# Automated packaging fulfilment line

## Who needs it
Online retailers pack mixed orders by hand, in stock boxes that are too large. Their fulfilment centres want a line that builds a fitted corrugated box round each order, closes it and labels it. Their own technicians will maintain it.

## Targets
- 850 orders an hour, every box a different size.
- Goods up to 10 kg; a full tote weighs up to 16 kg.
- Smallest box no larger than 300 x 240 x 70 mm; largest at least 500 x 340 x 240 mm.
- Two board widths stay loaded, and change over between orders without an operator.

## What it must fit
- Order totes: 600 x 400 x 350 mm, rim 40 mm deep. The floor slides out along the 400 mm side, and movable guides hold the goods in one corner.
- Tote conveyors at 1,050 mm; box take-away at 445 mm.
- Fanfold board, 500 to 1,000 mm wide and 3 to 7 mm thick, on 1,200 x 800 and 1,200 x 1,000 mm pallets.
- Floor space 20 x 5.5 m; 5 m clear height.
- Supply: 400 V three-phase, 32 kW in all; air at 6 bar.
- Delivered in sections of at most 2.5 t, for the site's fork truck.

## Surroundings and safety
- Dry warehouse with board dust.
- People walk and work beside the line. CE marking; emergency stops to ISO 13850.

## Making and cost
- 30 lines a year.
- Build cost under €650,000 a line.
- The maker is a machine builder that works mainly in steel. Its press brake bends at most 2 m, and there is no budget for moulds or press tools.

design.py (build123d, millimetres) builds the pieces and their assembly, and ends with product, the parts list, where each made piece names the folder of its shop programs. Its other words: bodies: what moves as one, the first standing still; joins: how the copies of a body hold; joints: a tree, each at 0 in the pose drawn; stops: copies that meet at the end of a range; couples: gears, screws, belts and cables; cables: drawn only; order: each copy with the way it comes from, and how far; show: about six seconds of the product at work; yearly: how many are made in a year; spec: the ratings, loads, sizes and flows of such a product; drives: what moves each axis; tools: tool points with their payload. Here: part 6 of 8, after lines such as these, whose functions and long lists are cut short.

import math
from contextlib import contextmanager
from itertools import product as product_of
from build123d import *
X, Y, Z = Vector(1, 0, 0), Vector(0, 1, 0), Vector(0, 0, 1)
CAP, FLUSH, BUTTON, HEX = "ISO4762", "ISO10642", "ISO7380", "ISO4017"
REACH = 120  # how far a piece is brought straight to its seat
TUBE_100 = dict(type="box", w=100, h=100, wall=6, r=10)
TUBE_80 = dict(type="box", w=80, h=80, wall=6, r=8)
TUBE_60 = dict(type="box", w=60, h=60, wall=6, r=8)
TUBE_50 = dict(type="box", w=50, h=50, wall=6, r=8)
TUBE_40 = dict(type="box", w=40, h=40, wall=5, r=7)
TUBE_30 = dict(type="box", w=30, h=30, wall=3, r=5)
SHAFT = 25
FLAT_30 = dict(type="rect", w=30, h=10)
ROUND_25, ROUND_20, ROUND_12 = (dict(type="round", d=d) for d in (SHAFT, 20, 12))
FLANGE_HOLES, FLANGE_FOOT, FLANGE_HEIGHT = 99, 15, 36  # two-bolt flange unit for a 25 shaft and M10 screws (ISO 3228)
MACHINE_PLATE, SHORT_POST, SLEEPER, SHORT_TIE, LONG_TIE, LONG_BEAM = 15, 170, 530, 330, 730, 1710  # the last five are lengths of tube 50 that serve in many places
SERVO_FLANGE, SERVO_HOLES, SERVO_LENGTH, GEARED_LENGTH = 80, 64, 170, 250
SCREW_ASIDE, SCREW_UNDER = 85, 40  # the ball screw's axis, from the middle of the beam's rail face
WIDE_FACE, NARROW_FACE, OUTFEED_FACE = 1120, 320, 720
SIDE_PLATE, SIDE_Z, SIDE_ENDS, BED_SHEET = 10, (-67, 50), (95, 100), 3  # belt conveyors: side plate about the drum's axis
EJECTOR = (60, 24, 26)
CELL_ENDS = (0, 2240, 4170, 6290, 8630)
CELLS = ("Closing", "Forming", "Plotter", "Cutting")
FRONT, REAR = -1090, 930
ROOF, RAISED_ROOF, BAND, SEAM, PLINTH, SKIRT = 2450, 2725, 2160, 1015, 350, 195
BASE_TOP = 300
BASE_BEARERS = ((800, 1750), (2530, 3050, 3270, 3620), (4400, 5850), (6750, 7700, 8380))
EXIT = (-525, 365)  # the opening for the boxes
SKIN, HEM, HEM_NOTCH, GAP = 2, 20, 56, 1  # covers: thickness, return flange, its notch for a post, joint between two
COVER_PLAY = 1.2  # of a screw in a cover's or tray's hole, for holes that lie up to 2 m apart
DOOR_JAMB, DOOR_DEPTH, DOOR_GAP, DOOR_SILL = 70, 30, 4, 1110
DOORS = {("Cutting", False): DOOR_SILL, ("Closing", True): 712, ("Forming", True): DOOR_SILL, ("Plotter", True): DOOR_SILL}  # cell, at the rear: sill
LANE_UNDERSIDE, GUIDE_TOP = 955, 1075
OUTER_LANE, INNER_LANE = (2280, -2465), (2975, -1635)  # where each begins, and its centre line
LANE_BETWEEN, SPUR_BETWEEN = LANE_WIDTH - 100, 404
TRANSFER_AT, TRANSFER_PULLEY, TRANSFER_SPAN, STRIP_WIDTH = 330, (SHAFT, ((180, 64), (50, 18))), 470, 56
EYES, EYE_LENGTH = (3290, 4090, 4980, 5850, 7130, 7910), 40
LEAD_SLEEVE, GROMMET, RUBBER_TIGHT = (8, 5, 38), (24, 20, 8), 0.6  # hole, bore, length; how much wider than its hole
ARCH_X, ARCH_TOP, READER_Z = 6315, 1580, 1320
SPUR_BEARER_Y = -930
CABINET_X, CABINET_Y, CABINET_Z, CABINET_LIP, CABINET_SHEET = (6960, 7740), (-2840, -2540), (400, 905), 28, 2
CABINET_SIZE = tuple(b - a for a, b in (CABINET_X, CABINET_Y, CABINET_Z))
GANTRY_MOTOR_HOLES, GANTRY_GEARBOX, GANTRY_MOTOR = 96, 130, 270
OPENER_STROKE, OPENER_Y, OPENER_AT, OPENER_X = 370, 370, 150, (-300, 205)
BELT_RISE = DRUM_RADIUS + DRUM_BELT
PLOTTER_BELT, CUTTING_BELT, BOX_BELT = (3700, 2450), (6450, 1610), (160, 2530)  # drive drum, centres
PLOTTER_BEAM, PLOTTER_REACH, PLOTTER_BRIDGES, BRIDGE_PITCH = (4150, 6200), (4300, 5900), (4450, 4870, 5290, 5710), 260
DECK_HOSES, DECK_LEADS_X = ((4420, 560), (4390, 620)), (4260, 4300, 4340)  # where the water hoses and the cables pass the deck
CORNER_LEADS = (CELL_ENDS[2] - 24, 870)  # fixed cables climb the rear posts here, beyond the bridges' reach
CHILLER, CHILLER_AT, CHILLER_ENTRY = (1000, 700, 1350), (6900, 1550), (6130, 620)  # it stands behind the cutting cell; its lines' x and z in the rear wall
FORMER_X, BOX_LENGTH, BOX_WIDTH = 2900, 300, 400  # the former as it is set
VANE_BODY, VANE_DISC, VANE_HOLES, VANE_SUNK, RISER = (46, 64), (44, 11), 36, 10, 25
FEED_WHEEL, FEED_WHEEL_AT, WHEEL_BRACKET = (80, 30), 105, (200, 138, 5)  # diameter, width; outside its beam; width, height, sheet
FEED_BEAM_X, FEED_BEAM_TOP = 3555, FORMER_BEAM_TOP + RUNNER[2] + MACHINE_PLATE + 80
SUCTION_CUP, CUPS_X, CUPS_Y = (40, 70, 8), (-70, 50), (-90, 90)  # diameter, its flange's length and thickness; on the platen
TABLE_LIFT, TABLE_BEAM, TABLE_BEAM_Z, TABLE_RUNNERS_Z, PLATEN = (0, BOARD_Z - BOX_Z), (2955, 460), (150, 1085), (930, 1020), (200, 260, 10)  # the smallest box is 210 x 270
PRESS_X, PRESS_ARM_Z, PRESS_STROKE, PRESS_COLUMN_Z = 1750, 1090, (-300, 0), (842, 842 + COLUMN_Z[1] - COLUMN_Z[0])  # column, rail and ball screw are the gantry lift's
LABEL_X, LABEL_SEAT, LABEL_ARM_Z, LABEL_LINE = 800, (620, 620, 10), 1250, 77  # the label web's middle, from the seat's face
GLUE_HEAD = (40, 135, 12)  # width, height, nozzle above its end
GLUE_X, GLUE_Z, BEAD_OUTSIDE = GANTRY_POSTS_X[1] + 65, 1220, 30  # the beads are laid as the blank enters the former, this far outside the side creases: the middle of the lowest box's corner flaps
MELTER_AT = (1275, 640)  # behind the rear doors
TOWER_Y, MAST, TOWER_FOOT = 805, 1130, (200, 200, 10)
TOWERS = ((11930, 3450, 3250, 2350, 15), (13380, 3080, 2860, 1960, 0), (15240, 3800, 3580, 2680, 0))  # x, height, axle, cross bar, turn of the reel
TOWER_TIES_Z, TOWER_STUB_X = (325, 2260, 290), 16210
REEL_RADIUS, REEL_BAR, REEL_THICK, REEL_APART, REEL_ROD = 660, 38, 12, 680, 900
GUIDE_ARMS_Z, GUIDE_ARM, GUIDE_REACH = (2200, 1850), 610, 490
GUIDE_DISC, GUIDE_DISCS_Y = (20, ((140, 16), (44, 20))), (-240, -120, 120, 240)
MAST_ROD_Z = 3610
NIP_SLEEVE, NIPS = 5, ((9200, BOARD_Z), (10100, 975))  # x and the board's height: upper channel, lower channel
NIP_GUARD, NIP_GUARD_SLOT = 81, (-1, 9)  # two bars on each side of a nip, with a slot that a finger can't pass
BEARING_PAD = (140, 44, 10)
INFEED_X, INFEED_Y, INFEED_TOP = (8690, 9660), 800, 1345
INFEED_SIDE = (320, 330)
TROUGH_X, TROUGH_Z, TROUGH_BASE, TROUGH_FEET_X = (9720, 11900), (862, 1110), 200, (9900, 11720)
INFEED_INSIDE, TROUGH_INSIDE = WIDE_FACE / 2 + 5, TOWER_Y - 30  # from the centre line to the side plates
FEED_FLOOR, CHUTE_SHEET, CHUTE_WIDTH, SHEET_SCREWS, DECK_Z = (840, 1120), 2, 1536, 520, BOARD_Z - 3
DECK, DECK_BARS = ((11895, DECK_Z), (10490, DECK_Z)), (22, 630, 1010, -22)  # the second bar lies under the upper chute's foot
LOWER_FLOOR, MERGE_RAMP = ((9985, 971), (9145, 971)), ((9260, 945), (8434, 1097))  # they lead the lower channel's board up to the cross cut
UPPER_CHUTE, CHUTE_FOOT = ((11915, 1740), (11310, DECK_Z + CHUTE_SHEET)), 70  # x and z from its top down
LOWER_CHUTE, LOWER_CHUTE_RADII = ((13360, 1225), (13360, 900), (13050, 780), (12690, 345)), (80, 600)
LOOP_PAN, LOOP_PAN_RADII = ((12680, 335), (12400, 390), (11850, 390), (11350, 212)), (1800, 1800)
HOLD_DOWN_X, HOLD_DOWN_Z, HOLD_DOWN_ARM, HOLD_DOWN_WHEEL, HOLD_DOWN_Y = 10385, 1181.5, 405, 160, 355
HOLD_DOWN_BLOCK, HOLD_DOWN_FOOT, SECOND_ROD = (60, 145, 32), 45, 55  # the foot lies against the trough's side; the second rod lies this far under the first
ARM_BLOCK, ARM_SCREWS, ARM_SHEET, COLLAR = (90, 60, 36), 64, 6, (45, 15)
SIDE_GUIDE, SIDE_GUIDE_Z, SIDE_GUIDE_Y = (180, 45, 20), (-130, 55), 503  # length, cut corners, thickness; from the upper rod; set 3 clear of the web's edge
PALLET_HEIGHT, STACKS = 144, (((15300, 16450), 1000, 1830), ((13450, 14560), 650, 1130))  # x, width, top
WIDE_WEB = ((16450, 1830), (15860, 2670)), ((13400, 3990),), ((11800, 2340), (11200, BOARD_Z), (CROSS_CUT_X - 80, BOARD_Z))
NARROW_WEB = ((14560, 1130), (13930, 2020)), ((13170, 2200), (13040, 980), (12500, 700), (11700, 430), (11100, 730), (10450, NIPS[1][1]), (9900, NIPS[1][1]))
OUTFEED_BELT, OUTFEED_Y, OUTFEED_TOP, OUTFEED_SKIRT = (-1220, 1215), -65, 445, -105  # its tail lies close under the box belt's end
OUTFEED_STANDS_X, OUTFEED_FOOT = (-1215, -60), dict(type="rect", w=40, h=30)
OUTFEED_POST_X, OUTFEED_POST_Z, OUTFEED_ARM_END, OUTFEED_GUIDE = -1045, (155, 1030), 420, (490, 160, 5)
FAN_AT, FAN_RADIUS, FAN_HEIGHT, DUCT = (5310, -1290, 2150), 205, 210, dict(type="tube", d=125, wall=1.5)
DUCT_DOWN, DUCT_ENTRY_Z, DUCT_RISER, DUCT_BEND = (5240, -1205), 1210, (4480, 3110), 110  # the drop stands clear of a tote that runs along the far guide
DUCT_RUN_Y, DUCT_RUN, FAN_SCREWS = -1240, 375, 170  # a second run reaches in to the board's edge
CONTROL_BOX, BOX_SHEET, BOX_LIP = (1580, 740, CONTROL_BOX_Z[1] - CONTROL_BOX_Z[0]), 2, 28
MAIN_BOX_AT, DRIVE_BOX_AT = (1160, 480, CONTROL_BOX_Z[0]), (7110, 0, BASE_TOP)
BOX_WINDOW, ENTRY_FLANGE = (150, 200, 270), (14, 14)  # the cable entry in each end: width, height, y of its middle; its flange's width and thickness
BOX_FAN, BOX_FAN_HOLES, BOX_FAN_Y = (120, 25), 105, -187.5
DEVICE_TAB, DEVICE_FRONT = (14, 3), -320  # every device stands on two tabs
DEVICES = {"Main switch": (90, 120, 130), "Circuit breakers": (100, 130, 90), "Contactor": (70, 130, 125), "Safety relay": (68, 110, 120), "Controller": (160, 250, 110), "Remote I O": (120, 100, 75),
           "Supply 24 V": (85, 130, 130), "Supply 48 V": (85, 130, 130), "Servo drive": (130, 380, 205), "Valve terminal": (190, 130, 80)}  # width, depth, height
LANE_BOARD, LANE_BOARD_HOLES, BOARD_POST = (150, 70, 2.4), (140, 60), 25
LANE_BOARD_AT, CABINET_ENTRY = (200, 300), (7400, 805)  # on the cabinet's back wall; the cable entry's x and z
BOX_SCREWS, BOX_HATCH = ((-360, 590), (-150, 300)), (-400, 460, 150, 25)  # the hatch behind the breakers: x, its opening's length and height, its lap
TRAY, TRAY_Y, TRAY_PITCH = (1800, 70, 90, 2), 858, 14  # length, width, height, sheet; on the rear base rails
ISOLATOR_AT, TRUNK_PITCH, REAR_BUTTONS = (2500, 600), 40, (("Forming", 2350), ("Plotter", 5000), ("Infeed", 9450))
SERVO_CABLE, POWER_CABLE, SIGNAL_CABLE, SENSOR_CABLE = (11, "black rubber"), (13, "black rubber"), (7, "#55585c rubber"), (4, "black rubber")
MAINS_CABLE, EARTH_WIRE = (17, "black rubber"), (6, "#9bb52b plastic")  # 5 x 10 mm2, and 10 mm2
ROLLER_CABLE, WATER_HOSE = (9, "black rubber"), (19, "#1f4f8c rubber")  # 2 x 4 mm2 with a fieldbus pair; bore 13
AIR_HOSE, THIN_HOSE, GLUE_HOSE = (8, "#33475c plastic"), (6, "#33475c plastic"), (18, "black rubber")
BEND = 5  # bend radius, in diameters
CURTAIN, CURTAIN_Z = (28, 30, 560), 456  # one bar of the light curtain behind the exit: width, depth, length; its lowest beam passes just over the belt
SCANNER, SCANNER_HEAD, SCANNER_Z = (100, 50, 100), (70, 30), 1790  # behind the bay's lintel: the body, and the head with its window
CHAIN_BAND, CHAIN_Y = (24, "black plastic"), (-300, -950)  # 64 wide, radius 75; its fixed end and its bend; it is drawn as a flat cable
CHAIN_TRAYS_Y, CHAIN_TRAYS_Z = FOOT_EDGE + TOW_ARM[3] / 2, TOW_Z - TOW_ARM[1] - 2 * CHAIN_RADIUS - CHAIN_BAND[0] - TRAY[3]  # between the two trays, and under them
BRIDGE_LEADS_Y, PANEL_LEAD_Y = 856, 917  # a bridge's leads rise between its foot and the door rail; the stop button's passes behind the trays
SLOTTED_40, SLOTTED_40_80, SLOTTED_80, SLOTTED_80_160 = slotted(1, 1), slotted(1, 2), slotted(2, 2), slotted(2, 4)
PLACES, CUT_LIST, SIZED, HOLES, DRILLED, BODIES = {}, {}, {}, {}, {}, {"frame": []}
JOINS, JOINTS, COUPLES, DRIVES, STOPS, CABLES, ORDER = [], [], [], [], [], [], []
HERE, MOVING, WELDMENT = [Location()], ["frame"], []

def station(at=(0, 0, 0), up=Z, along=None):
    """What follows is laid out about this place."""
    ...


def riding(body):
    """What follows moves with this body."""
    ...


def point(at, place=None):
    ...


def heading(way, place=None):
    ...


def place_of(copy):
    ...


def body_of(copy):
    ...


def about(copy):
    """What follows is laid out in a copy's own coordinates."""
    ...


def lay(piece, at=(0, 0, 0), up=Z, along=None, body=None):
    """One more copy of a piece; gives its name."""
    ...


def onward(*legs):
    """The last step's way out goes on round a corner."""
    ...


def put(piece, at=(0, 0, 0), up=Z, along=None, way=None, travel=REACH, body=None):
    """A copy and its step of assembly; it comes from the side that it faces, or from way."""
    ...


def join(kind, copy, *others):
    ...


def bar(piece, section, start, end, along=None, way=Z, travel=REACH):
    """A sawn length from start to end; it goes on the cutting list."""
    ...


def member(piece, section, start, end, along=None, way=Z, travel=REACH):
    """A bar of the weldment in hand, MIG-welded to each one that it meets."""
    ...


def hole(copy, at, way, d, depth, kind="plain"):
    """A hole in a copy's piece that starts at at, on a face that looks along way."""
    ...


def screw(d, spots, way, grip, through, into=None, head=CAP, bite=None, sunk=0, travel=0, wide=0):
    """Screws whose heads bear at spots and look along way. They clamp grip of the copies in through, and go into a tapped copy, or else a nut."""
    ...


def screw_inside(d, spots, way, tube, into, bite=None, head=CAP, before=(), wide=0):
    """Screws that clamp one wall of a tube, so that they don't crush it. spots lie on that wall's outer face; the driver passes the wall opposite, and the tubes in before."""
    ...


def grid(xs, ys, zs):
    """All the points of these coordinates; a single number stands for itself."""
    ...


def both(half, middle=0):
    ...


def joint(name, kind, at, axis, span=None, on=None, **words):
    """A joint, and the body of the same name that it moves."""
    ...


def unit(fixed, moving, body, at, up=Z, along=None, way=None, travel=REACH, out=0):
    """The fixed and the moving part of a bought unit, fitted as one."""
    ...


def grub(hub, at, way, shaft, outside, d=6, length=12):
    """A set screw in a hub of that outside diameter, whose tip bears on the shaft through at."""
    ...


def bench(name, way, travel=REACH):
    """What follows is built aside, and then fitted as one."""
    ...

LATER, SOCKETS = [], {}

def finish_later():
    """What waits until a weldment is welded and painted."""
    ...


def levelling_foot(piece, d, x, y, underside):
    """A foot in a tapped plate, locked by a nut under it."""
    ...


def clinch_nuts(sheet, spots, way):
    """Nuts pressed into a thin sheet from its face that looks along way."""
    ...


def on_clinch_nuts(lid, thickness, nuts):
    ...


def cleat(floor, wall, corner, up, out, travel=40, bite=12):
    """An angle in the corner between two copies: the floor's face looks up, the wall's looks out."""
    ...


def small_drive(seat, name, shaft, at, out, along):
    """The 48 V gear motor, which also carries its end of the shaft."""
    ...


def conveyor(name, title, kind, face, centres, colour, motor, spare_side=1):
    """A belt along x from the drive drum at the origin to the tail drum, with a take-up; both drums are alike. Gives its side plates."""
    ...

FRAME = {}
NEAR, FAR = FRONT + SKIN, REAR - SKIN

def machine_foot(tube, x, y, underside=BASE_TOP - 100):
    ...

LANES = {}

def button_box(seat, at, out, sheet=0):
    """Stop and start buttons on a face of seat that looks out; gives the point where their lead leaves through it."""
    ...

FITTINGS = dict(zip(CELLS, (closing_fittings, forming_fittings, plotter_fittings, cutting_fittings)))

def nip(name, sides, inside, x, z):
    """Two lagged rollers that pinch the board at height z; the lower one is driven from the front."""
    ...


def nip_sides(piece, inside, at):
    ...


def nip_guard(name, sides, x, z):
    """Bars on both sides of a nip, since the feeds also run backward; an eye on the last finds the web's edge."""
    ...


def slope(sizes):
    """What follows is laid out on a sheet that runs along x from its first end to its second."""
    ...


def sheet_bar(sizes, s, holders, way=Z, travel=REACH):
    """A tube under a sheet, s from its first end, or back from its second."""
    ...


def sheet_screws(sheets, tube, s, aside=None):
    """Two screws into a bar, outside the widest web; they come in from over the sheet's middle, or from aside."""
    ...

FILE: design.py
def sheet_on(piece, sizes, bars, lift=REACH, way_in=()):
    """A sheet that is screwed to its bars when the weldment is painted."""
    def later():
        with slope(sizes):
            sheet = FRAME[piece] = put(piece, travel=lift)
            if way_in:
                onward(*way_in)
            for tube, s in bars:
                sheet_screws([sheet], tube, s)

    LATER.append(later)


def rolled_on(piece, cheek, corners, first, last, way_in):
    """A rolled sheet with a cheek TIG-welded to each edge. Its two flat ends are screwed to bars when the weldment is painted."""
    ends = [(sizes, *sheet_bar(sizes, s, holders)) for sizes, s, holders in ((corners[:2], 22, first), (corners[-2:], -22, last))]

    def later():
        with station((corners[0][0], 0, corners[0][1])), bench(piece.lower(), way_in[0].normalized(), round(way_in[0].length)):
            sheet = put(piece)
            for y, out in ((-CHUTE_WIDTH / 2, -Y), (CHUTE_WIDTH / 2 + CHUTE_SHEET, Y)):
                join("weld", put(cheek, (0, y, 0), -Y, X, way=out), sheet)
        onward(*way_in[1:])
        for sizes, tube, s in ends:
            with slope(sizes):
                sheet_screws([sheet], tube, s)

    LATER.append(later)


def deck_and_chute(sides, posts):
    """The upper channel: a deck from side to side of the trough, and the chute that stands on it."""
    bars, (head, at) = [sheet_bar(DECK, s, sides) for s in DECK_BARS], sheet_bar(UPPER_CHUTE, 22, posts)
    foot, along = bars[1]
    sheet_on("Trough deck", DECK, (bars[0], bars[-1]))

    def later():
        with slope(UPPER_CHUTE):
            chute = put("Upper chute")
            sheet_screws([chute], head, at)
        with slope(DECK):
            sheet_screws([chute, FRAME["Trough deck"]], foot, along, X * REACH)

    LATER.append(later)


def infeed():
    """The frame between the troughs and the first cell, with the upper channel's feed."""
    (x0, x1), base, (x, z) = INFEED_X, BASE_TOP - 50, NIPS[0]
    WELDMENT.clear()
    for y in both(INFEED_Y - 25):
        member("Infeed base rail", TUBE_100, (x0, y, base), (x1, y, base))
    for end in (x0 + 50, x1 - 50):
        tube = FRAME["Infeed", "end", end > x0 + 50] = member("Infeed base end", TUBE_100, (end, 75 - INFEED_Y, base), (end, INFEED_Y - 75, base))
        for y in both(620):
            machine_foot(tube, end, y)
    posts = [member("Infeed post", TUBE_50, (end, y, BASE_TOP), (end, y, INFEED_TOP)) for end, y in product_of((x0 + 25, x1 - 25), both(INFEED_Y))]
    shelf = z + 125 - INFEED_SIDE[1] - 25
    for y, level in product_of(both(INFEED_Y), (shelf - 50, INFEED_TOP - 25)):
        FRAME["infeed rail"] = member("Infeed rail", TUBE_50, (x0 + 50, y, level), (x1 - 50, y, level))
    for end in (x0 + 25, x1 - 25):
        member("Tower cross", TUBE_50, (end, 25 - INFEED_Y, INFEED_TOP - 25), (end, INFEED_Y - 25, INFEED_TOP - 25))
    bearers = [member("Feed beam", TUBE_50, *grid(at, both(LONG_BEAM / 2), shelf), way=Y, travel=LONG_BEAM) for at in both(125, x)]
    sides = [join("weld", plate, *bearers) for plate in nip_sides("Infeed side", INFEED_INSIDE, NIPS[0])]
    FRAME["floor bar"] = sheet_bar(LOWER_FLOOR, -157, sides)
    sheet_on("Feed floor", MERGE_RAMP, [sheet_bar(MERGE_RAMP, 22, sides), sheet_bar(MERGE_RAMP, 549, posts[:2], -Z, 270)], 40, [-X * 210 + Z * 11, -X * 700])
    nip_guard("upper feed", sides, x, z)
    finish_later()
    nip("upper feed", sides, INFEED_INSIDE, x, z)


def tower(k):
    """A welded portal; gives its two posts."""
    x, height, axle, cross, _ = TOWERS[k]
    FRAME["bearing pads", k] = []
    posts, low = [], TOWER_FOOT[2] if k else TROUGH_BASE - 30
    for y in both(TOWER_Y):
        if k:
            foot = put("Tower foot", (x, y, 0))
        posts.append(member(f"Tower {k + 1} post", TUBE_60, (x, y, low), (x, y, height)))
        if k:
            join("weld", posts[-1], foot)
        inward = Y if y < 0 else -Y
        FRAME["bearing pads", k].append(join("weld", put("Bearing pad", Vector(x, y, axle) + inward * 30, inward, Z), posts[-1]))
        FRAME["mast", k, y > 0] = member("Wide conveyor tie", TUBE_80, (x + 70, y + math.copysign(10, y), height - 70 - MAST), (x + 70, y + math.copysign(10, y), height - 70), way=X)
    member("Tower cross", TUBE_50, (x, 30 - TOWER_Y, cross), (x, TOWER_Y - 30, cross), way=X)
    for z in GUIDE_ARMS_Z[k:k + 1]:
        FRAME["guide arms", k] = [member("Guide arm", TUBE_30, (x - 30, y, z), (x - 30 - GUIDE_ARM, y, z), Y if y > 0 else -Y) for y in both(TOWER_Y)]
    return posts


def reel(k):
    x, _, z, _, turn = TOWERS[k]
    name, inside = joint(f"reel {k + 1}", "hinge", (x, 0, z), Y), TOWER_Y - 30 - BEARING_PAD[2]
    with bench(name, Z, 400):
        with riding(name), station((x, 0, z), -Y, Vector(-math.cos(math.radians(turn)), 0, -math.sin(math.radians(turn)))):
            stars = [put("Reel star", (0, 0, s - REEL_THICK / 2)) for s in both(REEL_APART / 2)]
            for a in (90, 210, 330):
                tip = Vector(REEL_RADIUS, 0).rotate(Axis.Z, a)
                join("weld", bar("Reel rod", ROUND_12, tip - Z * (REEL_ROD / 2), tip + Z * (REEL_ROD / 2), travel=REEL_ROD), *stars)
            axle = bar("Reel axle", ROUND_25, (0, 0, 2 - inside), (0, 0, inside - 2), travel=1200)
            for star, out in zip(stars, (-Z, Z)):
                face = out * (REEL_APART + REEL_THICK) / 2
                hub = put("Reel hub", face, out, travel=500)
                screw(8, [face + out * 15 + Y * s for s in both(41)], out, 15, [hub], star, bite=10)
                grub(hub, face + out * 28, X, SHAFT, 50)
        bearings = [unit("Flange housing", "Flange insert", name, (x, side * inside, z), Y * -side, Z, way=Y * side, travel=50) for side in (-1, 1)]
    for (housing, insert), pad, side in zip(bearings, FRAME["bearing pads", k], (-1, 1)):
        join("clamp", insert, axle)
        screw(10, grid(x, side * (inside - FLANGE_FOOT), both(FLANGE_HOLES / 2, z)), Y * -side, FLANGE_FOOT, [housing], pad, bite=10)


def towers():
    """The trough with the lower channel's feed, the three towers with their reels, and the chutes."""
    first = TOWERS[0][0]
    WELDMENT.clear()
    rails = [member("Trough base rail", TUBE_60, (TROUGH_X[0], y, TROUGH_BASE), (first - 30, y, TROUGH_BASE)) for y in both(TOWER_Y)]
    for x in TROUGH_FEET_X:
        base = FRAME["trough base", x] = member("Trough base cross", TUBE_60, (x, 30 - TOWER_Y, TROUGH_BASE), (x, TOWER_Y - 30, TROUGH_BASE))
        for y in both(670):
            machine_foot(base, x, y, TROUGH_BASE - 30)
    legs = [member("Bed post", TUBE_80, *grid(TROUGH_X[0] + 40, y, (TROUGH_BASE + 30, TROUGH_Z[0]))) for y in both(TOWER_Y)]
    posts = [tower(0)]
    sides = [join("weld", plate, leg, post) for plate, leg, post in zip(nip_sides("Trough side", TROUGH_INSIDE, NIPS[1]), legs, posts[0])]
    sheet_on("Feed floor", LOWER_FLOOR, [sheet_bar(LOWER_FLOOR, 22, sides), FRAME["floor bar"]], 7, (-X * 1100, -Z * 400, Y * 1800))
    guard, (x, z) = nip_guard("lower feed", sides, *NIPS[1]), NIPS[1]
    for (side, bars), out in product_of(((1, guard[:2]), (-1, guard[2:])), (-Y, Y)):  # four plates on the bars close the nip's ends
        join("weld", put("Bearing pad", Vector(x + side * (NIP_GUARD - 20 - BEARING_PAD[1] / 2), 0, z) + out * INFEED_INSIDE, out, Z, way=Z), *bars)
    deck_and_chute(sides, posts[0])
    for k in (1, 2):
        posts.append(tower(k))
    ties, splices = {}, []
    for (k, z), y in product_of(enumerate(TOWER_TIES_Z[:2]), both(TOWER_Y)):
        xs = TOWERS[k][0] + 30 + 80 * k, TOWERS[k + 1][0] - 30
        ties[k, y > 0] = bar(f"Tower tie {k + 1}", TUBE_60, *grid(xs, y, z), way=Y if y > 0 else -Y)
        holders = FRAME["mast", k, y > 0] if k else posts[k][y > 0], posts[k + 1][y > 0]
        splices += [(ties[k, y > 0], holder, Vector(x, y, z) + up * 30, up, out) for holder, x, out in zip(holders, xs, (X, -X)) for up in (Z, -Z)]
    low_ties = ties[0, False], ties[0, True]
    rolled_on("Loop pan", "Pan cheek", LOOP_PAN, low_ties, rails, (Z * 250, X * 640, Y * 1800))
    rolled_on("Lower chute", "Chute cheek", LOWER_CHUTE, posts[1], low_ties, (Vector(-90, 0, 120), Y * 1800))
    for y in both(TOWER_Y):
        foot = put("Tower foot", (TOWER_STUB_X, y, 0))
        join("weld", member("Tower stub", TUBE_60, (TOWER_STUB_X, y, TOWER_FOOT[2]), (TOWER_STUB_X, y, TOWER_TIES_Z[2] - 30)), foot)
        member("Tower outrigger", TUBE_60, (TOWERS[2][0] + 30, y, TOWER_TIES_Z[2]), (TOWER_STUB_X + 40, y, TOWER_TIES_Z[2]))
    for corner in splices:  # the towers travel apart, and are bolted to their ties on site
        cleat(*corner, bite=6)
    finish_later()
    for k in range(len(TOWERS)):
        reel(k)
    mast_rod(posts[1])
    for k, z in enumerate(GUIDE_ARMS_Z):
        guide_rod(k, TOWERS[k][0] - GUIDE_REACH, z)
    nip("lower feed", sides, TROUGH_INSIDE, *NIPS[1])
    hold_down(sides)


def mast_rod(posts):
    """A light rod over the middle tower, which keeps the two webs apart."""
    x, height = TOWERS[1][:2]
    with bench("mast rod", -X):
        uprights = [bar("Mast rod post", FLAT_30, (x - 35, y, height - 150), (x - 35, y, MAST_ROD_Z + 20), Y) for y in both(TOWER_Y)]
        join("weld", bar("Guide rod", ROUND_20, (x - 35, 15 - TOWER_Y, MAST_ROD_Z), (x - 35, TOWER_Y - 15, MAST_ROD_Z)), *uprights)
    for upright, post, y in zip(uprights, posts, both(TOWER_Y)):
        screw(6, grid(x - 40, y, (height - 120, height - 40)), -X, 10, [upright], post, bite=6)


def guide_rod(k, x, z):
    """A rod with four discs that keeps the falling web from swinging."""
    with bench(f"guide rod {k + 1}", Z, 100):
        rail = bar("Guide rod", ROUND_20, (x, 15 - TOWER_Y, z), (x, TOWER_Y - 15, z))
        for y in sorted(GUIDE_DISCS_Y, key=abs):
            out = Y if y > 0 else -Y
            grub(put("Guide disc", (x, y, z), out, travel=TOWER_Y), Vector(x, y, z) + out * 26, Z, 20, 44)
    for arm, side in zip(FRAME["guide arms", k], (-1, 1)):
        screw_inside(8, [(x, side * (TOWER_Y - 15), z)], Y * side, arm, rail, 12)


def wheel_fork(name):
    """A wheel between two arms on an adjusting block; z runs along the rod from the block's inner face. Gives the block."""
    width = ARM_BLOCK[2]
    with bench(name, Z, 500):
        inner = put("Hold-down arm", (0, 0, -ARM_SHEET))
        hub = put("Arm block", along=X * heading(Y)[2])
        pin, _ = unit("Guide wheel pin", "Guide wheel", joint(name, "hinge", (HOLD_DOWN_ARM, 0, 0), Z), (HOLD_DOWN_ARM, 0, 0))
        for z, out in ((-ARM_SHEET, -Z), (width + ARM_SHEET, Z)):
            arm = put("Hold-down arm", (0, 0, width)) if z > 0 else inner
            screw(6, grid(both(ARM_SCREWS / 2), 0, z), out, ARM_SHEET, [arm], hub, bite=10)
            screw(8, [(HOLD_DOWN_ARM, 0, z)], out, ARM_SHEET, [arm], pin)
    return hub

def hold_down(sides):
    """Two rods on brackets across the trough. On them slide two side guides, which are set to the web's width,
    and, between collars, the blocks of two wheels that keep it down on the deck."""
    half, (width, height, thickness) = CUT_LIST["Reel axle"][1] / 2, HOLD_DOWN_BLOCK
    brackets, near = [], HOLD_DOWN_Y - ARM_BLOCK[2] / 2
    with bench("hold-down", Z), station((HOLD_DOWN_X, 0, HOLD_DOWN_Z)):
        upper = bar("Reel axle", ROUND_25, (0, -half, 0), (0, half, 0))
        for n, out in enumerate((-Y, Y)):
            join("clamp", put("Clamp collar", out * (near - ARM_SHEET - COLLAR[1]), out, Z.cross(out), travel=520), upper)
            with station(out * near, out, X):
                hub = wheel_fork(f"hold-down wheel {n + 1}")
            grub(hub, out * HOLD_DOWN_Y, Z, SHAFT, ARM_BLOCK[1])
            join("clamp", put("Clamp collar", out * (near + ARM_BLOCK[2] + ARM_SHEET), out, Z.cross(out), travel=450), upper)
            guide = put("Side guide", out * SIDE_GUIDE_Y, out, Z.cross(out), travel=330)
            grub(guide, out * (SIDE_GUIDE_Y + SIDE_GUIDE[2] / 2), Z, SHAFT, 2 * SIDE_GUIDE_Z[1])
            brackets.append(put("Hold-down block", out * (TROUGH_INSIDE - thickness), out, Z.cross(out), travel=40))
            grub(brackets[-1], out * (half - 10), Z, SHAFT, 2 * (height - HOLD_DOWN_Z + TROUGH_Z[1] - HOLD_DOWN_FOOT))
        bar("Reel axle", ROUND_25, *grid(0, both(half), -SECOND_ROD), way=Y, travel=2 * half + 20)
        grub(brackets[0], (0, 10 - half, -SECOND_ROD), X, SHAFT, width)
    for bracket, plate, side in zip(brackets, sides, (-1, 1)):
        screw(8, grid(both(17, HOLD_DOWN_X), side * (TROUGH_INSIDE + SIDE_PLATE), TROUGH_Z[1] - HOLD_DOWN_FOOT / 2), Y * side, SIDE_PLATE, [plate], bracket, bite=15)


def fanfold():
    """Two stacks on their pallets; each web is threaded over its reels and into its feed."""
    for title, (xs, *_), path in (("Narrow", STACKS[1], NARROW_WEB), ("Wide", STACKS[0], WIDE_WEB)):
        deck = put(f"{title} pallet", (sum(xs) / 2, 0, 0), way=X, travel=TOWER_STUB_X - xs[0] + 200)
        pile = join("rests", put(f"{title} stack", (xs[0], 0, PALLET_HEIGHT), way=X, travel=TOWER_STUB_X - xs[0] + 200), deck)
        sheet = join("glue", lay(f"{title} web", (path[0][0][0], 0, path[0][0][1])), pile)  # web and stack are one folded board
        ORDER.append({"put": [sheet], "in_place": "threaded"})


def outfeed():
    """The belt that takes the boxes away, on two T-stands."""
    axis, half = OUTFEED_TOP - BELT_RISE, OUTFEED_FACE / 2 + 5 + SIDE_PLATE
    under, heads = axis + OUTFEED_SKIRT, []
    with station((0, OUTFEED_Y, 0)):
        for x in OUTFEED_STANDS_X:
            WELDMENT.clear()
            sole = member("Outfeed sole", OUTFEED_FOOT, (x, -half - 10, 85), (x, half + 10, 85))
            member("Outfeed leg", TUBE_40, (x, 0, 100), (x, 0, under - 40))
            heads.append(member("Outfeed head", TUBE_40, (x, -half - 5, under - 20), (x, half + 5, under - 20)))
            for y in both(half - 15):
                hole(sole, (x, y, 70), -Z, 12, 30, "tapped")
                levelling_foot("Leg foot", 12, x, y, 70)
        with station((OUTFEED_BELT[0], 0, axis)), bench("outfeed conveyor", Z):
            sides = conveyor("outfeed belt", "Outfeed", "Outfeed", OUTFEED_FACE, OUTFEED_BELT[1], "#26323c rubber", small_drive, -1)
        for (head, x), (plate, y) in product_of(zip(heads, OUTFEED_STANDS_X), zip(sides, both(half - 5))):
            screw_inside(6, [(x, y, under)], -Z, head, plate, 9)
        outfeed_post(sides[0], -half - 40, under)


def outfeed_post(side, y, under):
    """The post on the outfeed's near side, with its arms and the side guide."""
    x, (low, high), guide_z = OUTFEED_POST_X, OUTFEED_POST_Z, OUTFEED_TOP + 65
    post = bar("Outfeed arm", SLOTTED_80, (x, y, low), (x, y, high), way=-Y)
    screw(8, grid(x, y - 40, (under + 25, under + 125)), -Y, 80, [post], side)
    arms = []
    for z in (low + 75, high - 40):
        arms.append(bar("Outfeed arm", SLOTTED_80, (x + 80, y - 40, z), (x + 80, OUTFEED_ARM_END, z), way=X, travel=40))
        screw(8, [(x - 40, y, z)], -X, 80, [post], arms[-1], bite=10)
    cleat(post, arms[1], (x + 40, y + 40, high - 40), Y, -X)
    rail = bar("Outfeed rail", SLOTTED_40_80, (x + 160, y - 40, high - 40), (x + 160, OUTFEED_ARM_END - 100, high - 40), Z)
    screw(8, grid(x + 200, (y + 200, OUTFEED_ARM_END - 200), high - 40), X, 80, [rail], arms[1])
    length = CUT_LIST["Arch post"][1]  # the guide's hanger and its two backing bars are cut like the arch's posts
    hanger = bar("Arch post", SLOTTED_40, *grid(x + 140, y + 60, (high - 60 - length, high - 60)), way=-Y)
    screw(8, [(x + 140, y + 60, high - 20)], Z, 40, [rail], hanger, bite=16)
    backs = {z: bar("Arch post", SLOTTED_40, *grid((x + 160, x + 160 + length), y + 60, z), way=-Y) for z in (guide_z + 35, guide_z + 140)}
    guide = put("Outfeed guide", (x + 140, y + 80, guide_z), way=Y, travel=40)
    for z, back in backs.items():
        screw(8, [(x + 120, y + 60, z)], -X, 40, [hanger], back, bite=16)
        screw(8, grid(both(25, x + 160 + READER_Z - GUIDE_TOP), y + 80 + OUTFEED_GUIDE[2], z), Y, 40 + OUTFEED_GUIDE[2], [guide, back])


def fume_duct():
    """The fan draws from the laser cell, and blows into the riser. The ducts are TIG-welded to their elbows."""
    (x, y), (riser, top), z, r = DUCT_DOWN, DUCT_RISER, FAN_AT[2] + 120, DUCT_BEND
    with bench("fume fan", -Y, DUCT_RUN + 25):
        fan = SOCKETS["fume fan"] = put("Fume fan", FAN_AT)
        run = join("clamp", bar("Duct run", DUCT, (riser + r + DUCT_RUN, DUCT_RUN_Y, z), (riser + r, DUCT_RUN_Y, z), way=-X), fan)
        elbow = join("weld", put("Duct elbow", (riser + r, DUCT_RUN_Y, z + r), -Y, -X, way=-X), run)
        join("weld", bar("Duct riser", DUCT, (riser, DUCT_RUN_Y, z + r), (riser, DUCT_RUN_Y, top)), elbow)
        drop = join("clamp", bar("Duct drop", DUCT, (x, y, FAN_AT[2] + 3), (x, y, DUCT_ENTRY_Z + r), way=-Z), fan)
        elbow = join("weld", put("Duct elbow", (x, y + r, DUCT_ENTRY_Z + r), X, -Y, way=-Z), drop)
        join("weld", bar("Duct run", DUCT, (x, y + r, DUCT_ENTRY_Z), (x, y + r + DUCT_RUN, DUCT_ENTRY_Z), way=Y), elbow)
    hole(FRAME["Plotter", "upper", False], (x, FRONT, DUCT_ENTRY_Z), -Y, DUCT["d"] + 2, SKIN)
    for hanger, x in zip(FRAME["fan hangers"], both(FAN_SCREWS, FAN_AT[0])):
        screw(6, grid(x, FRONT - 6, (FAN_AT[2] + 260, FAN_AT[2] + 370)), -Y, 6 + SKIN, [fan, FRAME["Plotter", "band", False]], hanger)


# ---------------------------------------------------------------- layout: control boxes and electrics (inside the enclosure
PARTS, TAKEN = {}, {}
PORTS = {"Servo": ((-58, 0, SERVO_LENGTH - 30), -X), "Geared servo": ((-58, 0, GEARED_LENGTH - 30), -X), "Gantry motor": ((-78, 0, GANTRY_GEARBOX + 180), -X),
         "Worm servo": ((0, -318, 53), -Y), "Linear module": ((0, 660, 288), Z), "Small gear motor": ((0, -160, 32), -Y), "Guided cylinder": ((0, 25, 0), -Z),
         "Twin cylinder": ((0, 40, 20), Y), "Vane actuator": ((0, 0, -VANE_DISC[1] - VANE_BODY[0]), -Z), "Opener cylinder": ((OPENER_X[0], 0, -22), -X),
         "Fume fan": ((0, 0, FAN_HEIGHT + 170), Z), "Laser source": ((-40, 270, 190), -X), "Labeller": ((100, 100, 170), Z), "Glue melter": ((260, -60, 100), X),
         "Glue head": ((-GLUE_HEAD[0] / 2, 0, 40), -X), "Feed wheel axle": ((0, 0, FEED_WHEEL[1] + 8), Z), "Box fan": ((BOX_FAN[0] / 2, 0, 18), X), "Door switch": ((0, -45, 15), -Y), "Measuring bar": ((25, -280, 35), X), "Code reader": ((0, 0, 45), Z),
         "Photo-eye": ((-EYE_LENGTH / 2, 0, 6), -X), "Ejector": ((-EJECTOR[0] / 2, 0, EJECTOR[2] / 2), -X), "Suction head": ((12, 0, 60), X),
         "Suction cup": ((0, 0, -SUCTION_CUP[2] - 12), -Z), "Light curtain": ((0, 0, CURTAIN[1]), Z), "Safety scanner": ((0, 40, SCANNER[2]), Z),
         "Chain end": ((0, 0, CHAIN_BAND[0] / 2), X)}
BUS_SOCKET, VANE_TOP, VANE_SIDE = ((16, -160, 32), -Y), ((VANE_BODY[1] / 2, 0, -31), X), ((0, -VANE_BODY[1] / 2, -31), -Y)


def mount(piece, at, seat, up=Z, along=X, way=None):
    """A device on two screws through a sheet, with nuts behind it."""
    copy = put(piece, at, up, along, way, travel=250)
    with about(copy):
        screw(5, grid(0, (-DEVICE_TAB[0] / 2, DEVICES[piece][1] + DEVICE_TAB[0] / 2), DEVICE_TAB[1]), Z, DEVICE_TAB[1] + BOX_SHEET, [copy, seat], head=BUTTON, travel=230)
    return copy


def cable_entry(sheet, at, out, along):
    with station(at, out, along):
        frame = put("Cable entry", travel=30)
        screw(4, grid(0, both((BOX_WINDOW[1] + ENTRY_FLANGE[0]) / 2), -BOX_SHEET), -Z, BOX_SHEET, [sheet], frame, bite=ENTRY_FLANGE[1])


def grommet(wall, at, out):
    hole(wall, at, out, GROMMET[0], GROMMET[2])
    join("press", put("Grommet", at, out, travel=30), wall)


def earth_stud(metal, at, out, sheet=0):
    """A screw of its own for an earth wire, on a spot that is scraped bare; its lug and toothed washer are left off"""
    screw(5, [at], out, sheet, [metal], head=BUTTON, bite=9, travel=REACH) if sheet else screw(6, [at], out, 0, [], metal, bite=12)
    return Vector(point(Vector(at) + out * (3 if sheet else 6)))


def control_box(name, at, seats, devices):
    """A box is fitted out on the bench, screwed to its seats, and closed."""
    length, width, height = CONTROL_BOX
    with station(at):
        with bench(f"{name} box", Z, 15):
            shell = put("Control box shell")
            ends = [join("weld", put("Control box end", (x, 0, height / 2), X, Y, way=X * math.copysign(1, x)), shell) for x in (-length / 2 - BOX_SHEET, length / 2)]
            nuts = clinch_nuts(shell, grid(both(700), both(width / 2 - 17), height - BOX_SHEET), -Z)
            x, across, high, lap = BOX_HATCH
            hatch_nuts = clinch_nuts(shell, grid(both((across + lap) / 2, x), width / 2 - BOX_SHEET, both(high / 2 - 10, height / 2)), -Y)
            for end, out in zip(ends, (-X, X)):
                cable_entry(end, out * (length / 2 + BOX_SHEET) + Vector(0, BOX_WINDOW[2], height / 2), out, Y)
            fan = SOCKETS[name, "fan"] = put("Box fan", (-length / 2, BOX_FAN_Y, height / 2), X, Y)
            screw(4, grid(-length / 2 - BOX_SHEET, both(BOX_FAN_HOLES / 2, BOX_FAN_Y), both(BOX_FAN_HOLES / 2, height / 2)), -X, BOX_SHEET, ends[:1], fan, bite=14)
            SOCKETS[name, "earth"] = earth_stud(shell, (-200, 200, BOX_SHEET), Z, BOX_SHEET)
            for piece, x in devices:
                PARTS.setdefault((name, piece), []).append(mount(piece, (x, DEVICE_FRONT, BOX_SHEET), shell))
        onward(-Y * 2000 if name == "main" else X * 2400)
        on_clinch_nuts(put("Control box hatch", (BOX_HATCH[0], width / 2, height / 2), Y, X, travel=15), BOX_SHEET, hatch_nuts)
        for seat, spot in zip(seats, grid(*BOX_SCREWS, BOX_SHEET)):
            screw(6, [spot], Z, BOX_SHEET, [shell], seat, bite=9, travel=height + 10)
        on_clinch_nuts(put("Control box lid", (0, 0, height), travel=20), BOX_SHEET, nuts)


def control_boxes():
    """The main box over the closing stations, the drive box under the cutting table, and the trays."""
    control_box("main", MAIN_BOX_AT, FRAME["box arms", LABEL_X] + FRAME["box arms", PRESS_X], (
        ("Contactor", -690), ("Safety relay", -590), ("Supply 24 V", -500), ("Circuit breakers", -400), ("Controller", -230), ("Remote I O", -70), ("Supply 48 V", 50),
        *(("Servo drive", x) for x in (180, 330, 480)), ("Valve terminal", 690)))
    control_box("drive", DRIVE_BOX_AT, [FRAME["bearer", x] for x in BASE_BEARERS[3][:2] for _ in BOX_SCREWS[1]], (
        *(("Servo drive", x) for x in (-690, -470, -230, 180, 480)), ("Safety relay", -580), ("Remote I O", -70), ("Circuit breakers", 50), ("Supply 24 V", 330), ("Valve terminal", 690)))
    for cell, x0, x1 in zip(CELLS, CELL_ENDS, CELL_ENDS[1:]):
        tray = put("Cable tray", ((x0 + x1) / 2, TRAY_Y, BASE_TOP), way=Y)
        screw(5, grid(both(800, (x0 + x1) / 2), TRAY_Y, BASE_TOP + TRAY[3]), Z, TRAY[3], [tray], FRAME[cell, "base", True], BUTTON, travel=60, wide=5 + COVER_PLAY)
    for ((cell, rear), sill), out in product_of(DOORS.items(), (-X, X)):
        k = CELLS.index(cell)
        with station(Vector(sum(CELL_ENDS[k:k + 2]) / 2, FAR - 25 - SKIN if rear else NEAR + 25, (sill + BAND) / 2) + out * 25, out, Z.cross(out)):
            switch = SOCKETS[cell, "door switch", out.X > 0] = put("Door switch")
            screw(6, grid(0, both(30), 30), Z, 30, [switch], FRAME[cell, "door stop"], bite=6)


def lane_electrics():
    """The lane cabinet's supplies, I/O, valves and board, and the isolator on the rear wall."""
    shell, depth = LANES["cabinet"], CABINET_SIZE[1]
    with station((CABINET_X[0], CABINET_Y[0], CABINET_Z[0])):
        for piece, x in (("Supply 24 V", 190), ("Supply 48 V", 290), ("Remote I O", 405), ("Valve terminal", 570), ("Safety relay", 735)):
            PARTS["lane", piece] = [mount(piece, (x, 30, CABINET_SHEET), shell)]
        SOCKETS["lane", "earth"] = earth_stud(shell, (60, 270, CABINET_SHEET), Z, CABINET_SHEET)
        with station((LANE_BOARD_AT[0], depth - CABINET_SHEET, LANE_BOARD_AT[1]), -Y, X):
            spots = grid(*(both(pitch / 2) for pitch in LANE_BOARD_HOLES), 0)
            posts = [put("Board post", spot) for spot in spots]
            for post, spot in zip(posts, spots):
                screw(3, [Vector(spot) - Z * CABINET_SHEET], -Z, CABINET_SHEET, [shell], post)
            board = PARTS["lane board"] = put("Lane board", (0, 0, BOARD_POST))
            for post, spot in zip(posts, spots):
                screw(3, [Vector(spot) + Z * (BOARD_POST + LANE_BOARD[2])], Z, LANE_BOARD[2], [board], post)
    x, z = CABINET_ENTRY
    cable_entry(shell, (x, CABINET_Y[1], z), Y, Z)
    for n in range(4):
        grommet(FRAME["Cutting", "lower", False], (x + TRUNK_PITCH * (n - 1.5), FRONT, z + 40), -Y)
    wall = FRAME["Forming", "lower", True]
    PARTS["isolator"] = mount("Main switch", (ISOLATOR_AT[0], REAR, ISOLATOR_AT[1]), wall, Y, -X)
    grommet(wall, (ISOLATOR_AT[0], REAR, ISOLATOR_AT[1] + 220), Y)
    grommet(FRAME["Plotter", "band", False], (FAN_AT[0], FRONT, FAN_AT[2] + 440), -Y)


def rear_services():
    """Stop buttons along the rear, and the chiller that cools the laser.."""
    for cell, x in REAR_BUTTONS[:2]:
        SOCKETS[cell, "buttons"] = button_box(FRAME[cell, "lower", True], (x, REAR, DOOR_SILL - 140), Y, SKIN)
    cell, x = REAR_BUTTONS[2]
    at = SOCKETS[cell, "buttons"] = button_box(FRAME["infeed rail"], (x, INFEED_Y + 25, INFEED_TOP - 50), Y)
    hole(FRAME["infeed rail"], at, Y, 10, TUBE_50["w"])
    put("Chiller", (*CHILLER_AT, 0), way=Y)
    for n in range(3):
        grommet(FRAME["Plotter", "lower", True], (CHILLER_ENTRY[0] - 60 * n, REAR, CHILLER_ENTRY[1]), Y)


def guards():
    """A light curtain behind the exit, and a scanner behind each of the bay's two openings. The curtain is muted while the belt carries a box through;
    the scanners' fields end just above the lanes, and open only by a tote's outline."""
    for y, looks in ((EXIT[0] - 25, Y), (EXIT[1] + 25, -Y)):
        with station((50, y, CURTAIN_Z + CURTAIN[2] / 2), X, looks.cross(X)):
            stick = SOCKETS["curtain", y > 0] = put("Light curtain", travel=40)
            screw(5, grid(both(CURTAIN[2] / 2 - 9), 0, 4), Z, 4, [stick], FRAME["exit post", y > 0], BUTTON, bite=6)
    for right, out, aside in ((False, X, Y), (True, Y, -X)):
        hanger = FRAME["bay hanger", right]
        x, y, _ = place_of(hanger).position
        with station(Vector(x, y, SCANNER_Z) + out * 25, out, aside.cross(out)):
            scanner = SOCKETS["scanner", right] = put("Safety scanner", travel=60)
            screw(5, grid(both(SCANNER[0] / 2 - 7), 0, 4), Z, 4, [scanner], hanger, BUTTON, bite=6, travel=REACH)


def cable(kind, *moves):
    """A cable through its corners. A move is a point, an axis with the coordinate to go to along it, the name of the body that carries what follows,
    or a radius for the corner just reached."""
    (d, finish), body, corners, radii = kind, "frame", [], {}
    for move in moves:
        if isinstance(move, str):
            body = move
            continue
        if isinstance(move, (int, float)):
            radii[len(corners) - 1] = move
            continue
        at = move if isinstance(move, Vector) else corners[-1][1] + move[0] * (move[1] - corners[-1][1].dot(move[0]))
        if len(corners) > 1 and (at - corners[-1][1]).cross(corners[-1][1] - corners[-2][1]).length < 1:
            corners.pop()
        corners.append((body, at))
    through = []
    for k, (body, at) in enumerate(corners):
        legs = [at - corners[k - 1][1]] * (k > 0) + [corners[(k + 1) % len(corners)][1] - at] * (k + 1 < len(corners))
        room = [leg.length / (1 if n in (0, len(corners) - 1) else 2) - 1 for leg, n in zip(legs, (k - 1, k + 1))]
        reach = min(radii.get(k, BEND * d), *room) * (len(legs) - 1)
        for leg, side in zip(legs, (-1, 1)):
            through.append([body, [round(v, 1) for v in at + leg.normalized() * reach * side], [round(v, 3) + 0.0 for v in leg.normalized()]])
    CABLES.append({"d": d, "finish": finish, "through": through})


def port(copy, local=None):
    """Where a cable ends on a copy, and the way that this socket looks."""
    at, out = local or PORTS[copy.rpartition("-")[0]]
    return Vector(point(at, place_of(copy))), Vector(heading(out, place_of(copy)))


def plug(name, *axes, stand=50, local=None):
    """The last moves to a consumer's socket: along these axes to a point before it, then in."""
    copy = SOCKETS.get(name, name)
    at, out = port(copy, local)
    return [*((axis, (at + out * stand).dot(axis)) for axis in axes), body_of(copy), at]


def turn_of(key):
    TAKEN[key] = TAKEN.get(key, -1) + 1
    return TAKEN[key]


def terminal(copy):
    """The next free socket of a device."""
    (width, depth, height), n = DEVICES[copy.rpartition("-")[0]], turn_of(copy)
    across = int(width // 20)
    return port(copy, ((12 - width / 2 + 20 * (n % across), depth, height - 14 - 16 * (n // across)), Y))[0]


def source(box, piece):
    """The next free socket of a kind of device in a box; each servo drive takes three axes."""
    return terminal(PARTS[box, piece][turn_of((box, piece)) // 3 if piece == "Servo drive" else 0])


def leave(box, piece, side):
    """From a device along the aisle of its box to the next free place in the window at that end."""
    start, n = source(box, piece), turn_of((box, side))
    x, y, z = MAIN_BOX_AT if box == "main" else DRIVE_BOX_AT
    lane_y, lane_z = y + BOX_WINDOW[2] - 50 + 20 * (n % 6), z + 55 + 21 * (n // 6)
    return [start, (Y, y + 110), Vector(start.X + side * 30, lane_y, lane_z), (X, x + side * (CONTROL_BOX[0] / 2 + 60 + TRAY_PITCH * (n // 6)))]


def by_tray(box, piece, to):
    """Out of a box, into the tray, along it to x = to, and up out of it."""
    moves, n = leave(box, piece, 1 if box == "main" else -1), turn_of((box, "tray")) + 4 * (box == "drive")
    y, z, x = TRAY_Y + 12 * (n % 4 - 2), BASE_TOP + 14 + TRAY_PITCH * (n // 4), moves[-1][1]
    return [*moves, *[(Z, 600)] * (box == "main"), Vector(x + (60 if box == "main" else -30), y, z), (X, to), (Z, 470)]


def up_corner(box, piece, n):
    """Out of the tray to the nth place on the plotter's left rear posts."""
    x, y = CORNER_LEADS[0] + TRAY_PITCH * n, CORNER_LEADS[1]
    return [*by_tray(box, piece, x), (Z, 540), Vector(x, y, 700)]


def through_deck(piece, n):
    """From the main box up the posts, and over to a grommet in the laser deck."""
    return [*up_corner("main", piece, n), (Z, 1700), Vector(DECK_LEADS_X[n], CORNER_LEADS[1], BAND)]


def supplies():
    """Mains and air from the floor, the links between the boxes, and the wiring inside them."""
    x, z = ISOLATOR_AT
    cable(MAINS_CABLE, Vector(x + 30, REAR + 400, 9), (Y, REAR + 100), (Z, z))
    cable(MAINS_CABLE, *leave("main", "Circuit breakers", 1), (X, CELL_ENDS[1] - 130), (Z, z + 220), (X, x), (Y, REAR + 100), (Z, z + DEVICES["Main switch"][1]))
    cable(AIR_HOSE, *leave("main", "Valve terminal", 1), (Z, 4), (Y, REAR + 400))
    trunks = ((POWER_CABLE, "Contactor", "Circuit breakers", "Supply 24 V"), (SIGNAL_CABLE, "Controller", "Remote I O", "Remote I O"), (AIR_HOSE, *["Valve terminal"] * 3),
              (SIGNAL_CABLE, *["Safety relay"] * 3))
    for n, (kind, first, second, third) in enumerate(trunks):
        cable(kind, *by_tray("main", first, 6150 - 20 * n)[:-1], (Z, 700), (Y, 400), *reverse(leave("drive", second, -1)))
        x, z = CABINET_ENTRY
        cable(kind, *leave("drive", second, 1), (Y, -900), (Z, z + 40), (X, x + TRUNK_PITCH * (n - 1.5)), *enter(third))
    wire("main", POWER_CABLE, "Supply 24 V", "Circuit breakers", "Contactor", "Supply 48 V", "Servo drive")
    wire("main", SIGNAL_CABLE, "Contactor", "Safety relay", "Supply 24 V", "Controller", "Remote I O", "Servo drive", "Valve terminal")
    wire("main", SIGNAL_CABLE, "Remote I O", "Safety relay", "Valve terminal")
    for box in ("main", "drive"):
        wire(box, SENSOR_CABLE, "Safety relay", "Servo drive")
    for box in ("drive", "lane"):
        wire(box, SIGNAL_CABLE, "Safety relay", "Valve terminal")
    wire("drive", POWER_CABLE, "Supply 24 V", "Circuit breakers", "Servo drive")
    wire("drive", SIGNAL_CABLE, "Supply 24 V", "Remote I O", "Servo drive", "Valve terminal")
    wire("lane", SIGNAL_CABLE, "Supply 24 V", "Supply 48 V")
    wire("lane", SIGNAL_CABLE, "Remote I O", "Valve terminal")
    for box, at in (("main", MAIN_BOX_AT), ("drive", DRIVE_BOX_AT)):
        end = port(SOCKETS[box, "fan"])[0]
        cable(SENSOR_CABLE, source(box, "Supply 24 V"), (Y, at[1] + 90), Vector(end.X, at[1] + 90, end.Z), end)
    earthing()


def wire(box, kind, *pieces):
    """Links from device to device in a box, by its aisle."""
    chain = [copy for piece in pieces for copy in PARTS[box, piece]]
    aisle = {"main": MAIN_BOX_AT[1] + 130, "drive": DRIVE_BOX_AT[1] + 130, "lane": CABINET_Y[1] - 70}[box]
    for a, b in zip(chain, chain[1:]):
        start, end = terminal(a), terminal(b)
        cable(kind, start, (Y, aisle), Vector(end.X, aisle, end.Z), end)


def earthing():
    """Each box has its stud; a wire runs on to the first frame, and a strap from frame to frame."""
    for box, piece in (("main", "Circuit breakers"), ("drive", "Circuit breakers"), ("lane", "Supply 24 V")):
        stud = SOCKETS[box, "earth"]
        cable(EARTH_WIRE, source(box, piece), (Y, stud.Y), (X, stud.X), stud)
    y, under, frames = (NEAR + FAR) / 2, BASE_TOP - 100, (*CELLS, "Infeed")
    gaps = [((FRAME[a, "end", True], x0 - 50, under), (FRAME[b, "end", False], x1 + 50, under)) for a, b, x0, x1 in zip(frames, frames[1:], CELL_ENDS[1:], (*CELL_ENDS[1:-1], INFEED_X[0]))]
    gaps.append(((FRAME["Infeed", "end", True], INFEED_X[1] - 50, under), (FRAME["trough base", TROUGH_FEET_X[0]], TROUGH_FEET_X[0], TROUGH_BASE - 30)))
    studs = [[earth_stud(tube, (x, y, z), -Z) for tube, x, z in gap] for gap in gaps]
    for first, second in studs:
        cable(EARTH_WIRE, first, (Z, 120), (X, second.X), second)
    cable(EARTH_WIRE, *leave("main", "Circuit breakers", 1), (Z, 140), (Y, y), (X, studs[0][0].X), studs[0][0])


def reverse(moves):
    """The same moves, walked the other way."""
    points = []
    for move in moves:
        points.append(move if isinstance(move, Vector) else points[-1] + move[0] * (move[1] - points[-1].dot(move[0])))
    return points[::-1]


def enter(piece):
    """Through the lane cabinet's back wall, and down to a device."""
    end = terminal(PARTS["lane", piece][0])
    return [(Y, CABINET_Y[1] - 90), Vector(end.X, CABINET_Y[1] - 90, CABINET_Z[0] + 230), (Z, end.Z), end]


def cuff_cord(gun):
    (at, out), (end, _) = port(gun), port(gun, ((-GLUE_HEAD[0] / 2, 0, 100), -X))
    cable(SIGNAL_CABLE, body_of(gun), at + out * 35, end + out * 35, end)


def closing_cables():
    cable(SERVO_CABLE, *leave("main", "Servo drive", -1), (Z, 40), *plug("box belt", Y, X))
    cable(SERVO_CABLE, *leave("main", "Servo drive", 1), (Y, 0), (Z, 1400), "lid press", *plug("lid press", X, Z, stand=45))
    cable(SERVO_CABLE, *by_tray("drive", "Servo drive", 1920), (Z, 1500), (Y, -670), (X, 1400), (Z, 900), "lid press", *plug("lid width", X, Z, stand=45))
    for piece, local in (("Supply 48 V", None), ("Remote I O", BUS_SOCKET)):
        cable(SIGNAL_CABLE, *leave("main", piece, -1), (Z, 150), *plug("outfeed belt", Y, X, local=local))
    cable(AIR_HOSE, *leave("main", "Valve terminal", -1), (Z, 1650), *plug("label pad", Y, X, Z))
    cable(THIN_HOSE, *leave("main", "Valve terminal", -1), (Z, 1630), (Y, 170), (X, LABEL_X + 100), (Z, 1100), "label pad", *plug("label vacuum", Y, Z))
    cable(SIGNAL_CABLE, *leave("main", "Remote I O", -1), *plug("Labeller-1", Y, Z, X))
    for name, side in (("box at the labeller", -1), ("box at the press", 1)):
        cable(SENSOR_CABLE, *leave("main", "Remote I O", side), *plug(name, Z, Y, X))
    at, _ = port(SOCKETS["lid flap"], VANE_TOP)
    cable(AIR_HOSE, *leave("main", "Valve terminal", 1), (Y, at.Y), (Z, 1400), "lid press", Vector(at.X, at.Y, 1250), at)
    for name in ("front skirt", "rear skirt"):  # the three folders share a valve
        end, out = port(SOCKETS[name], VANE_SIDE)
        cable(THIN_HOSE, body_of(SOCKETS[name]), end, end + out * 50, (X, end.X + 50), (Z, 1150), "lid press", (X, at.X), (Y, at.Y))
    cable(POWER_CABLE, *leave("main", "Circuit breakers", 1), *plug("Glue melter-1", Y, Z))
    cable(SIGNAL_CABLE, *leave("main", "Remote I O", 1), (Y, MELTER_AT[1]), (Z, BASE_TOP + 200), port("Glue melter-1", ((260, 0, 200), X))[0])
    for k, side in enumerate((-1, 1)):  # a heated hose carries its head's heater, sensor and valve cores, which leave its cuff as a short cord
        start, gun = port("Glue melter-1", ((260, -80 + 20 * k, 32), X))[0], SOCKETS["corner gun", side]
        at, _ = port(gun)
        cable(GLUE_HOSE, start, (X, 1880 + 20 * k), (Y, -575 + 20 * k), (X, PLOTTER_BELT[0] + 120 + 20 * k), (Y, -950), (Z, GLUE_Z + 700 + 30 * k),
              Vector(at.X, at.Y, GLUE_Z + 700 + 30 * k), body_of(gun), at)
        cuff_cord(gun)
    for side in (-1, 1):
        gun = SOCKETS["lid gun", side]
        at, out = port(gun)
        start, bend = port("Glue melter-1", ((260, 100 + 20 * side, 350), X))[0], at + out * 70
        cable(GLUE_HOSE, start, (X, 2180 + 10 * side), (Z, 1500), (Y, bend.Y), (Z, 1300), body_of(gun), bend + Z * 200, bend, at)
        cuff_cord(gun)

def forming_cables():
    """Lines to the front pass under the box belt; those to the former's bridges and corners hang in a loop."""
    under = BASE_TOP - 50
    cable(SERVO_CABLE, *by_tray("main", "Servo drive", 2410), (Y, 720), (Z, under), (Y, -843), (Z, 450), *plug("former length", X, Z))
    cable(SERVO_CABLE, *by_tray("main", "Servo drive", 2390), (Y, 720), (Z, under), (Y, -850), (Z, 600), "former length", (X, 2490), (Z, FEED_BEAM_TOP - SCREW_UNDER), *plug("former width 1", Y))
    cable(SERVO_CABLE, *by_tray("main", "Servo drive", 3480), (Y, 740), (Z, 650), "former length mirror", (X, 3380), (Z, FEED_BEAM_TOP - SCREW_UNDER), *plug("former width 2", Y))
    cable(SERVO_CABLE, *by_tray("main", "Servo drive", TABLE_BEAM[0]), (Y, 720), *plug("table lift", Z))
    cable(AIR_HOSE, *by_tray("main", "Valve terminal", 3520), (Z, 620), *plug("pusher", Y, X))
    for k in range(1, 5):
        wall, tucker = f"wall folder {k}", f"corner tucker {k}"
        (at, out), (end, _), body = port(SOCKETS[wall]), port(SOCKETS[tucker], VANE_TOP), body_of(SOCKETS[wall])
        x, y = FORMER_X + math.copysign(470, at.X - FORMER_X) + math.copysign(8, at.Y), math.copysign(440, at.Y)
        cross = [(Y, 720), (Z, under), (Y, y - 100), (Z, 520)] if y < 0 else [(Y, y + 100)]
        cable(AIR_HOSE, *by_tray("main", "Valve terminal", x), *cross, (Z, 750), body, (Y, y), (Z, at.Z), (X, at.X) if abs(out.Y) > 0.5 else (Y, at.Y), at)
        cable(THIN_HOSE, body, at - Z * 15, at - Z * 15 + out * 50, wall, end + out * 40, end)
    for k in range(3):
        feed_cables(k)
    cable(THIN_HOSE, *by_tray("main", "Valve terminal", 3130), (Y, 340), (X, 2980), (Z, 700), "table lift", (X, 2915), (Z, 960), *plug("platen vacuum", Y, Z, stand=40))
    ends = [port(SOCKETS["platen vacuum"], ((0, 0, EJECTOR[2]), Z))[0], *(port(f"Suction cup-{n}")[0] for n in (4, 3, 1, 2))]
    for a, b in zip(ends, ends[1:]):
        cable(THIN_HOSE, "table lift", a, (Z, 1035), Vector(b.X, b.Y, 1035), b)
    for piece, local in (("Supply 48 V", None), ("Remote I O", BUS_SOCKET)):
        cable(SIGNAL_CABLE, *by_tray("main", piece, 3700), (Y, 720), (Z, 380), *plug("scrap belt", Y, X, local=local))
    cable(SENSOR_CABLE, *leave("main", "Remote I O", 1), (Y, 850), (X, 4060), (Z, 1280), *plug("blank leaves", Y, X))
    for title, x in (("Return", OUTER_LANE[0]), ("Infeed", INNER_LANE[0])):
        motors, ((_, frame), _) = LANES[f"{title} spur", "motors"][::-1], LANES[title, "spur"]
        entry = Vector(x + TRANSFER_AT - SPUR_BETWEEN / 2 - 25, SPUR_BEARER_Y + 90, LANE_UNDERSIDE)
        grommet(frame, entry, -Z)
        onward(X * (2 * TRANSFER_AT + OUTER_LANE[0] - 50 - entry.X), Z * 250)
        cable(ROLLER_CABLE, *by_tray("main", "Safety relay", 2360 if title == "Return" else 3440), (Y, 720), (Z, under), (Y, entry.Y), (Z, 500), entry - Z * 150,
              *to_axle(entry, motors[0], SPUR_BETWEEN))
        daisy_chain(motors, SPUR_BETWEEN)
    for eye in LANES["Infeed", "eyes"]:
        cable(SENSOR_CABLE, eye, *to_axle(eye, motors[0], SPUR_BETWEEN))


def feed_cables(k):
    """A pair of feed wheels: the front wheel hangs on the rear wheel's drive card, and each eye on its own wheel's."""
    head = SOCKETS["suction head", k]
    (nozzle, out), body = port(head), body_of(head)
    wheels = sorted((f"feed wheel {2 * k + n}" for n in (1, 2)), key=lambda name: port(SOCKETS[name])[0].Y)
    front, rear = (port(SOCKETS[name])[0] for name in wheels)
    x, gap = rear.X + 75 * out.X, rear.Y - 25
    cable(SIGNAL_CABLE, *by_tray("main", "Safety relay", x), (Z, 925), (Y, 760), body, (Y, gap), (Z, rear.Z), (X, rear.X), rear)
    cable(SIGNAL_CABLE, body, rear, (Y, gap), (X, x - 20 * out.X), (Y, -gap), (X, front.X), front)
    cable(THIN_HOSE, *by_tray("main", "Valve terminal", x + 15 * out.X), (Z, 925), (Y, 760), body, (Y, 0), (Z, nozzle.Z), nozzle)
    for name, end in zip(wheels, (front, rear)):
        if eye := SOCKETS.get(f"blank at {name}"):
            cable(SENSOR_CABLE, body, port(eye)[0], (Z, 1000), (X, x), (Y, math.copysign(gap, end.Y)), (Z, end.Z), (X, end.X), end)


def safety_cables():
    """Each double door's two switches are in series. They and the stop buttons go straight to the nearest safety relay."""
    for cell, rear in DOORS:
        first, second = (port(SOCKETS[cell, "door switch", side])[0] for side in (False, True))
        cable(SIGNAL_CABLE, first, (Z, first.Z - 50), (Y, first.Y + (-55 if rear else 55)), (X, second.X), (Y, second.Y), second)
        if cell == "Closing":
            way = leave("main", "Safety relay", -1)
        elif cell == "Plotter":  # round the bridges' chains, and along the top of the door rail
            y, z = FAR - 40, DOOR_SILL - 5
            way = [*up_corner("drive", "Safety relay", 3), (Z, z), Vector(PLOTTER_REACH[0] + 70, y, z), (X, first.X), Vector(first.X, first.Y, 1200)]
        else:
            way = by_tray("main" if cell == "Forming" else "drive", "Safety relay", first.X) if rear else [*leave("drive", "Safety relay", 1), (Y, -900)]
        cable(SIGNAL_CABLE, *way, (Z, 1250), *plug((cell, "door switch", False), X, Y))
    for box, (cell, x) in zip(("main", "drive", "drive"), REAR_BUTTONS):
        at = SOCKETS[cell, "buttons"]
        way = by_tray(box, "Safety relay", x) if cell in CELLS else [*leave(box, "Safety relay", 1), (Z, 120), (Y, 700), (X, x)]
        if cell == "Plotter":
            way.append(Vector(x, PANEL_LEAD_Y, CHAIN_TRAYS_Z - 100))
        cable(SENSOR_CABLE, *way, (Z, at.Z), at)
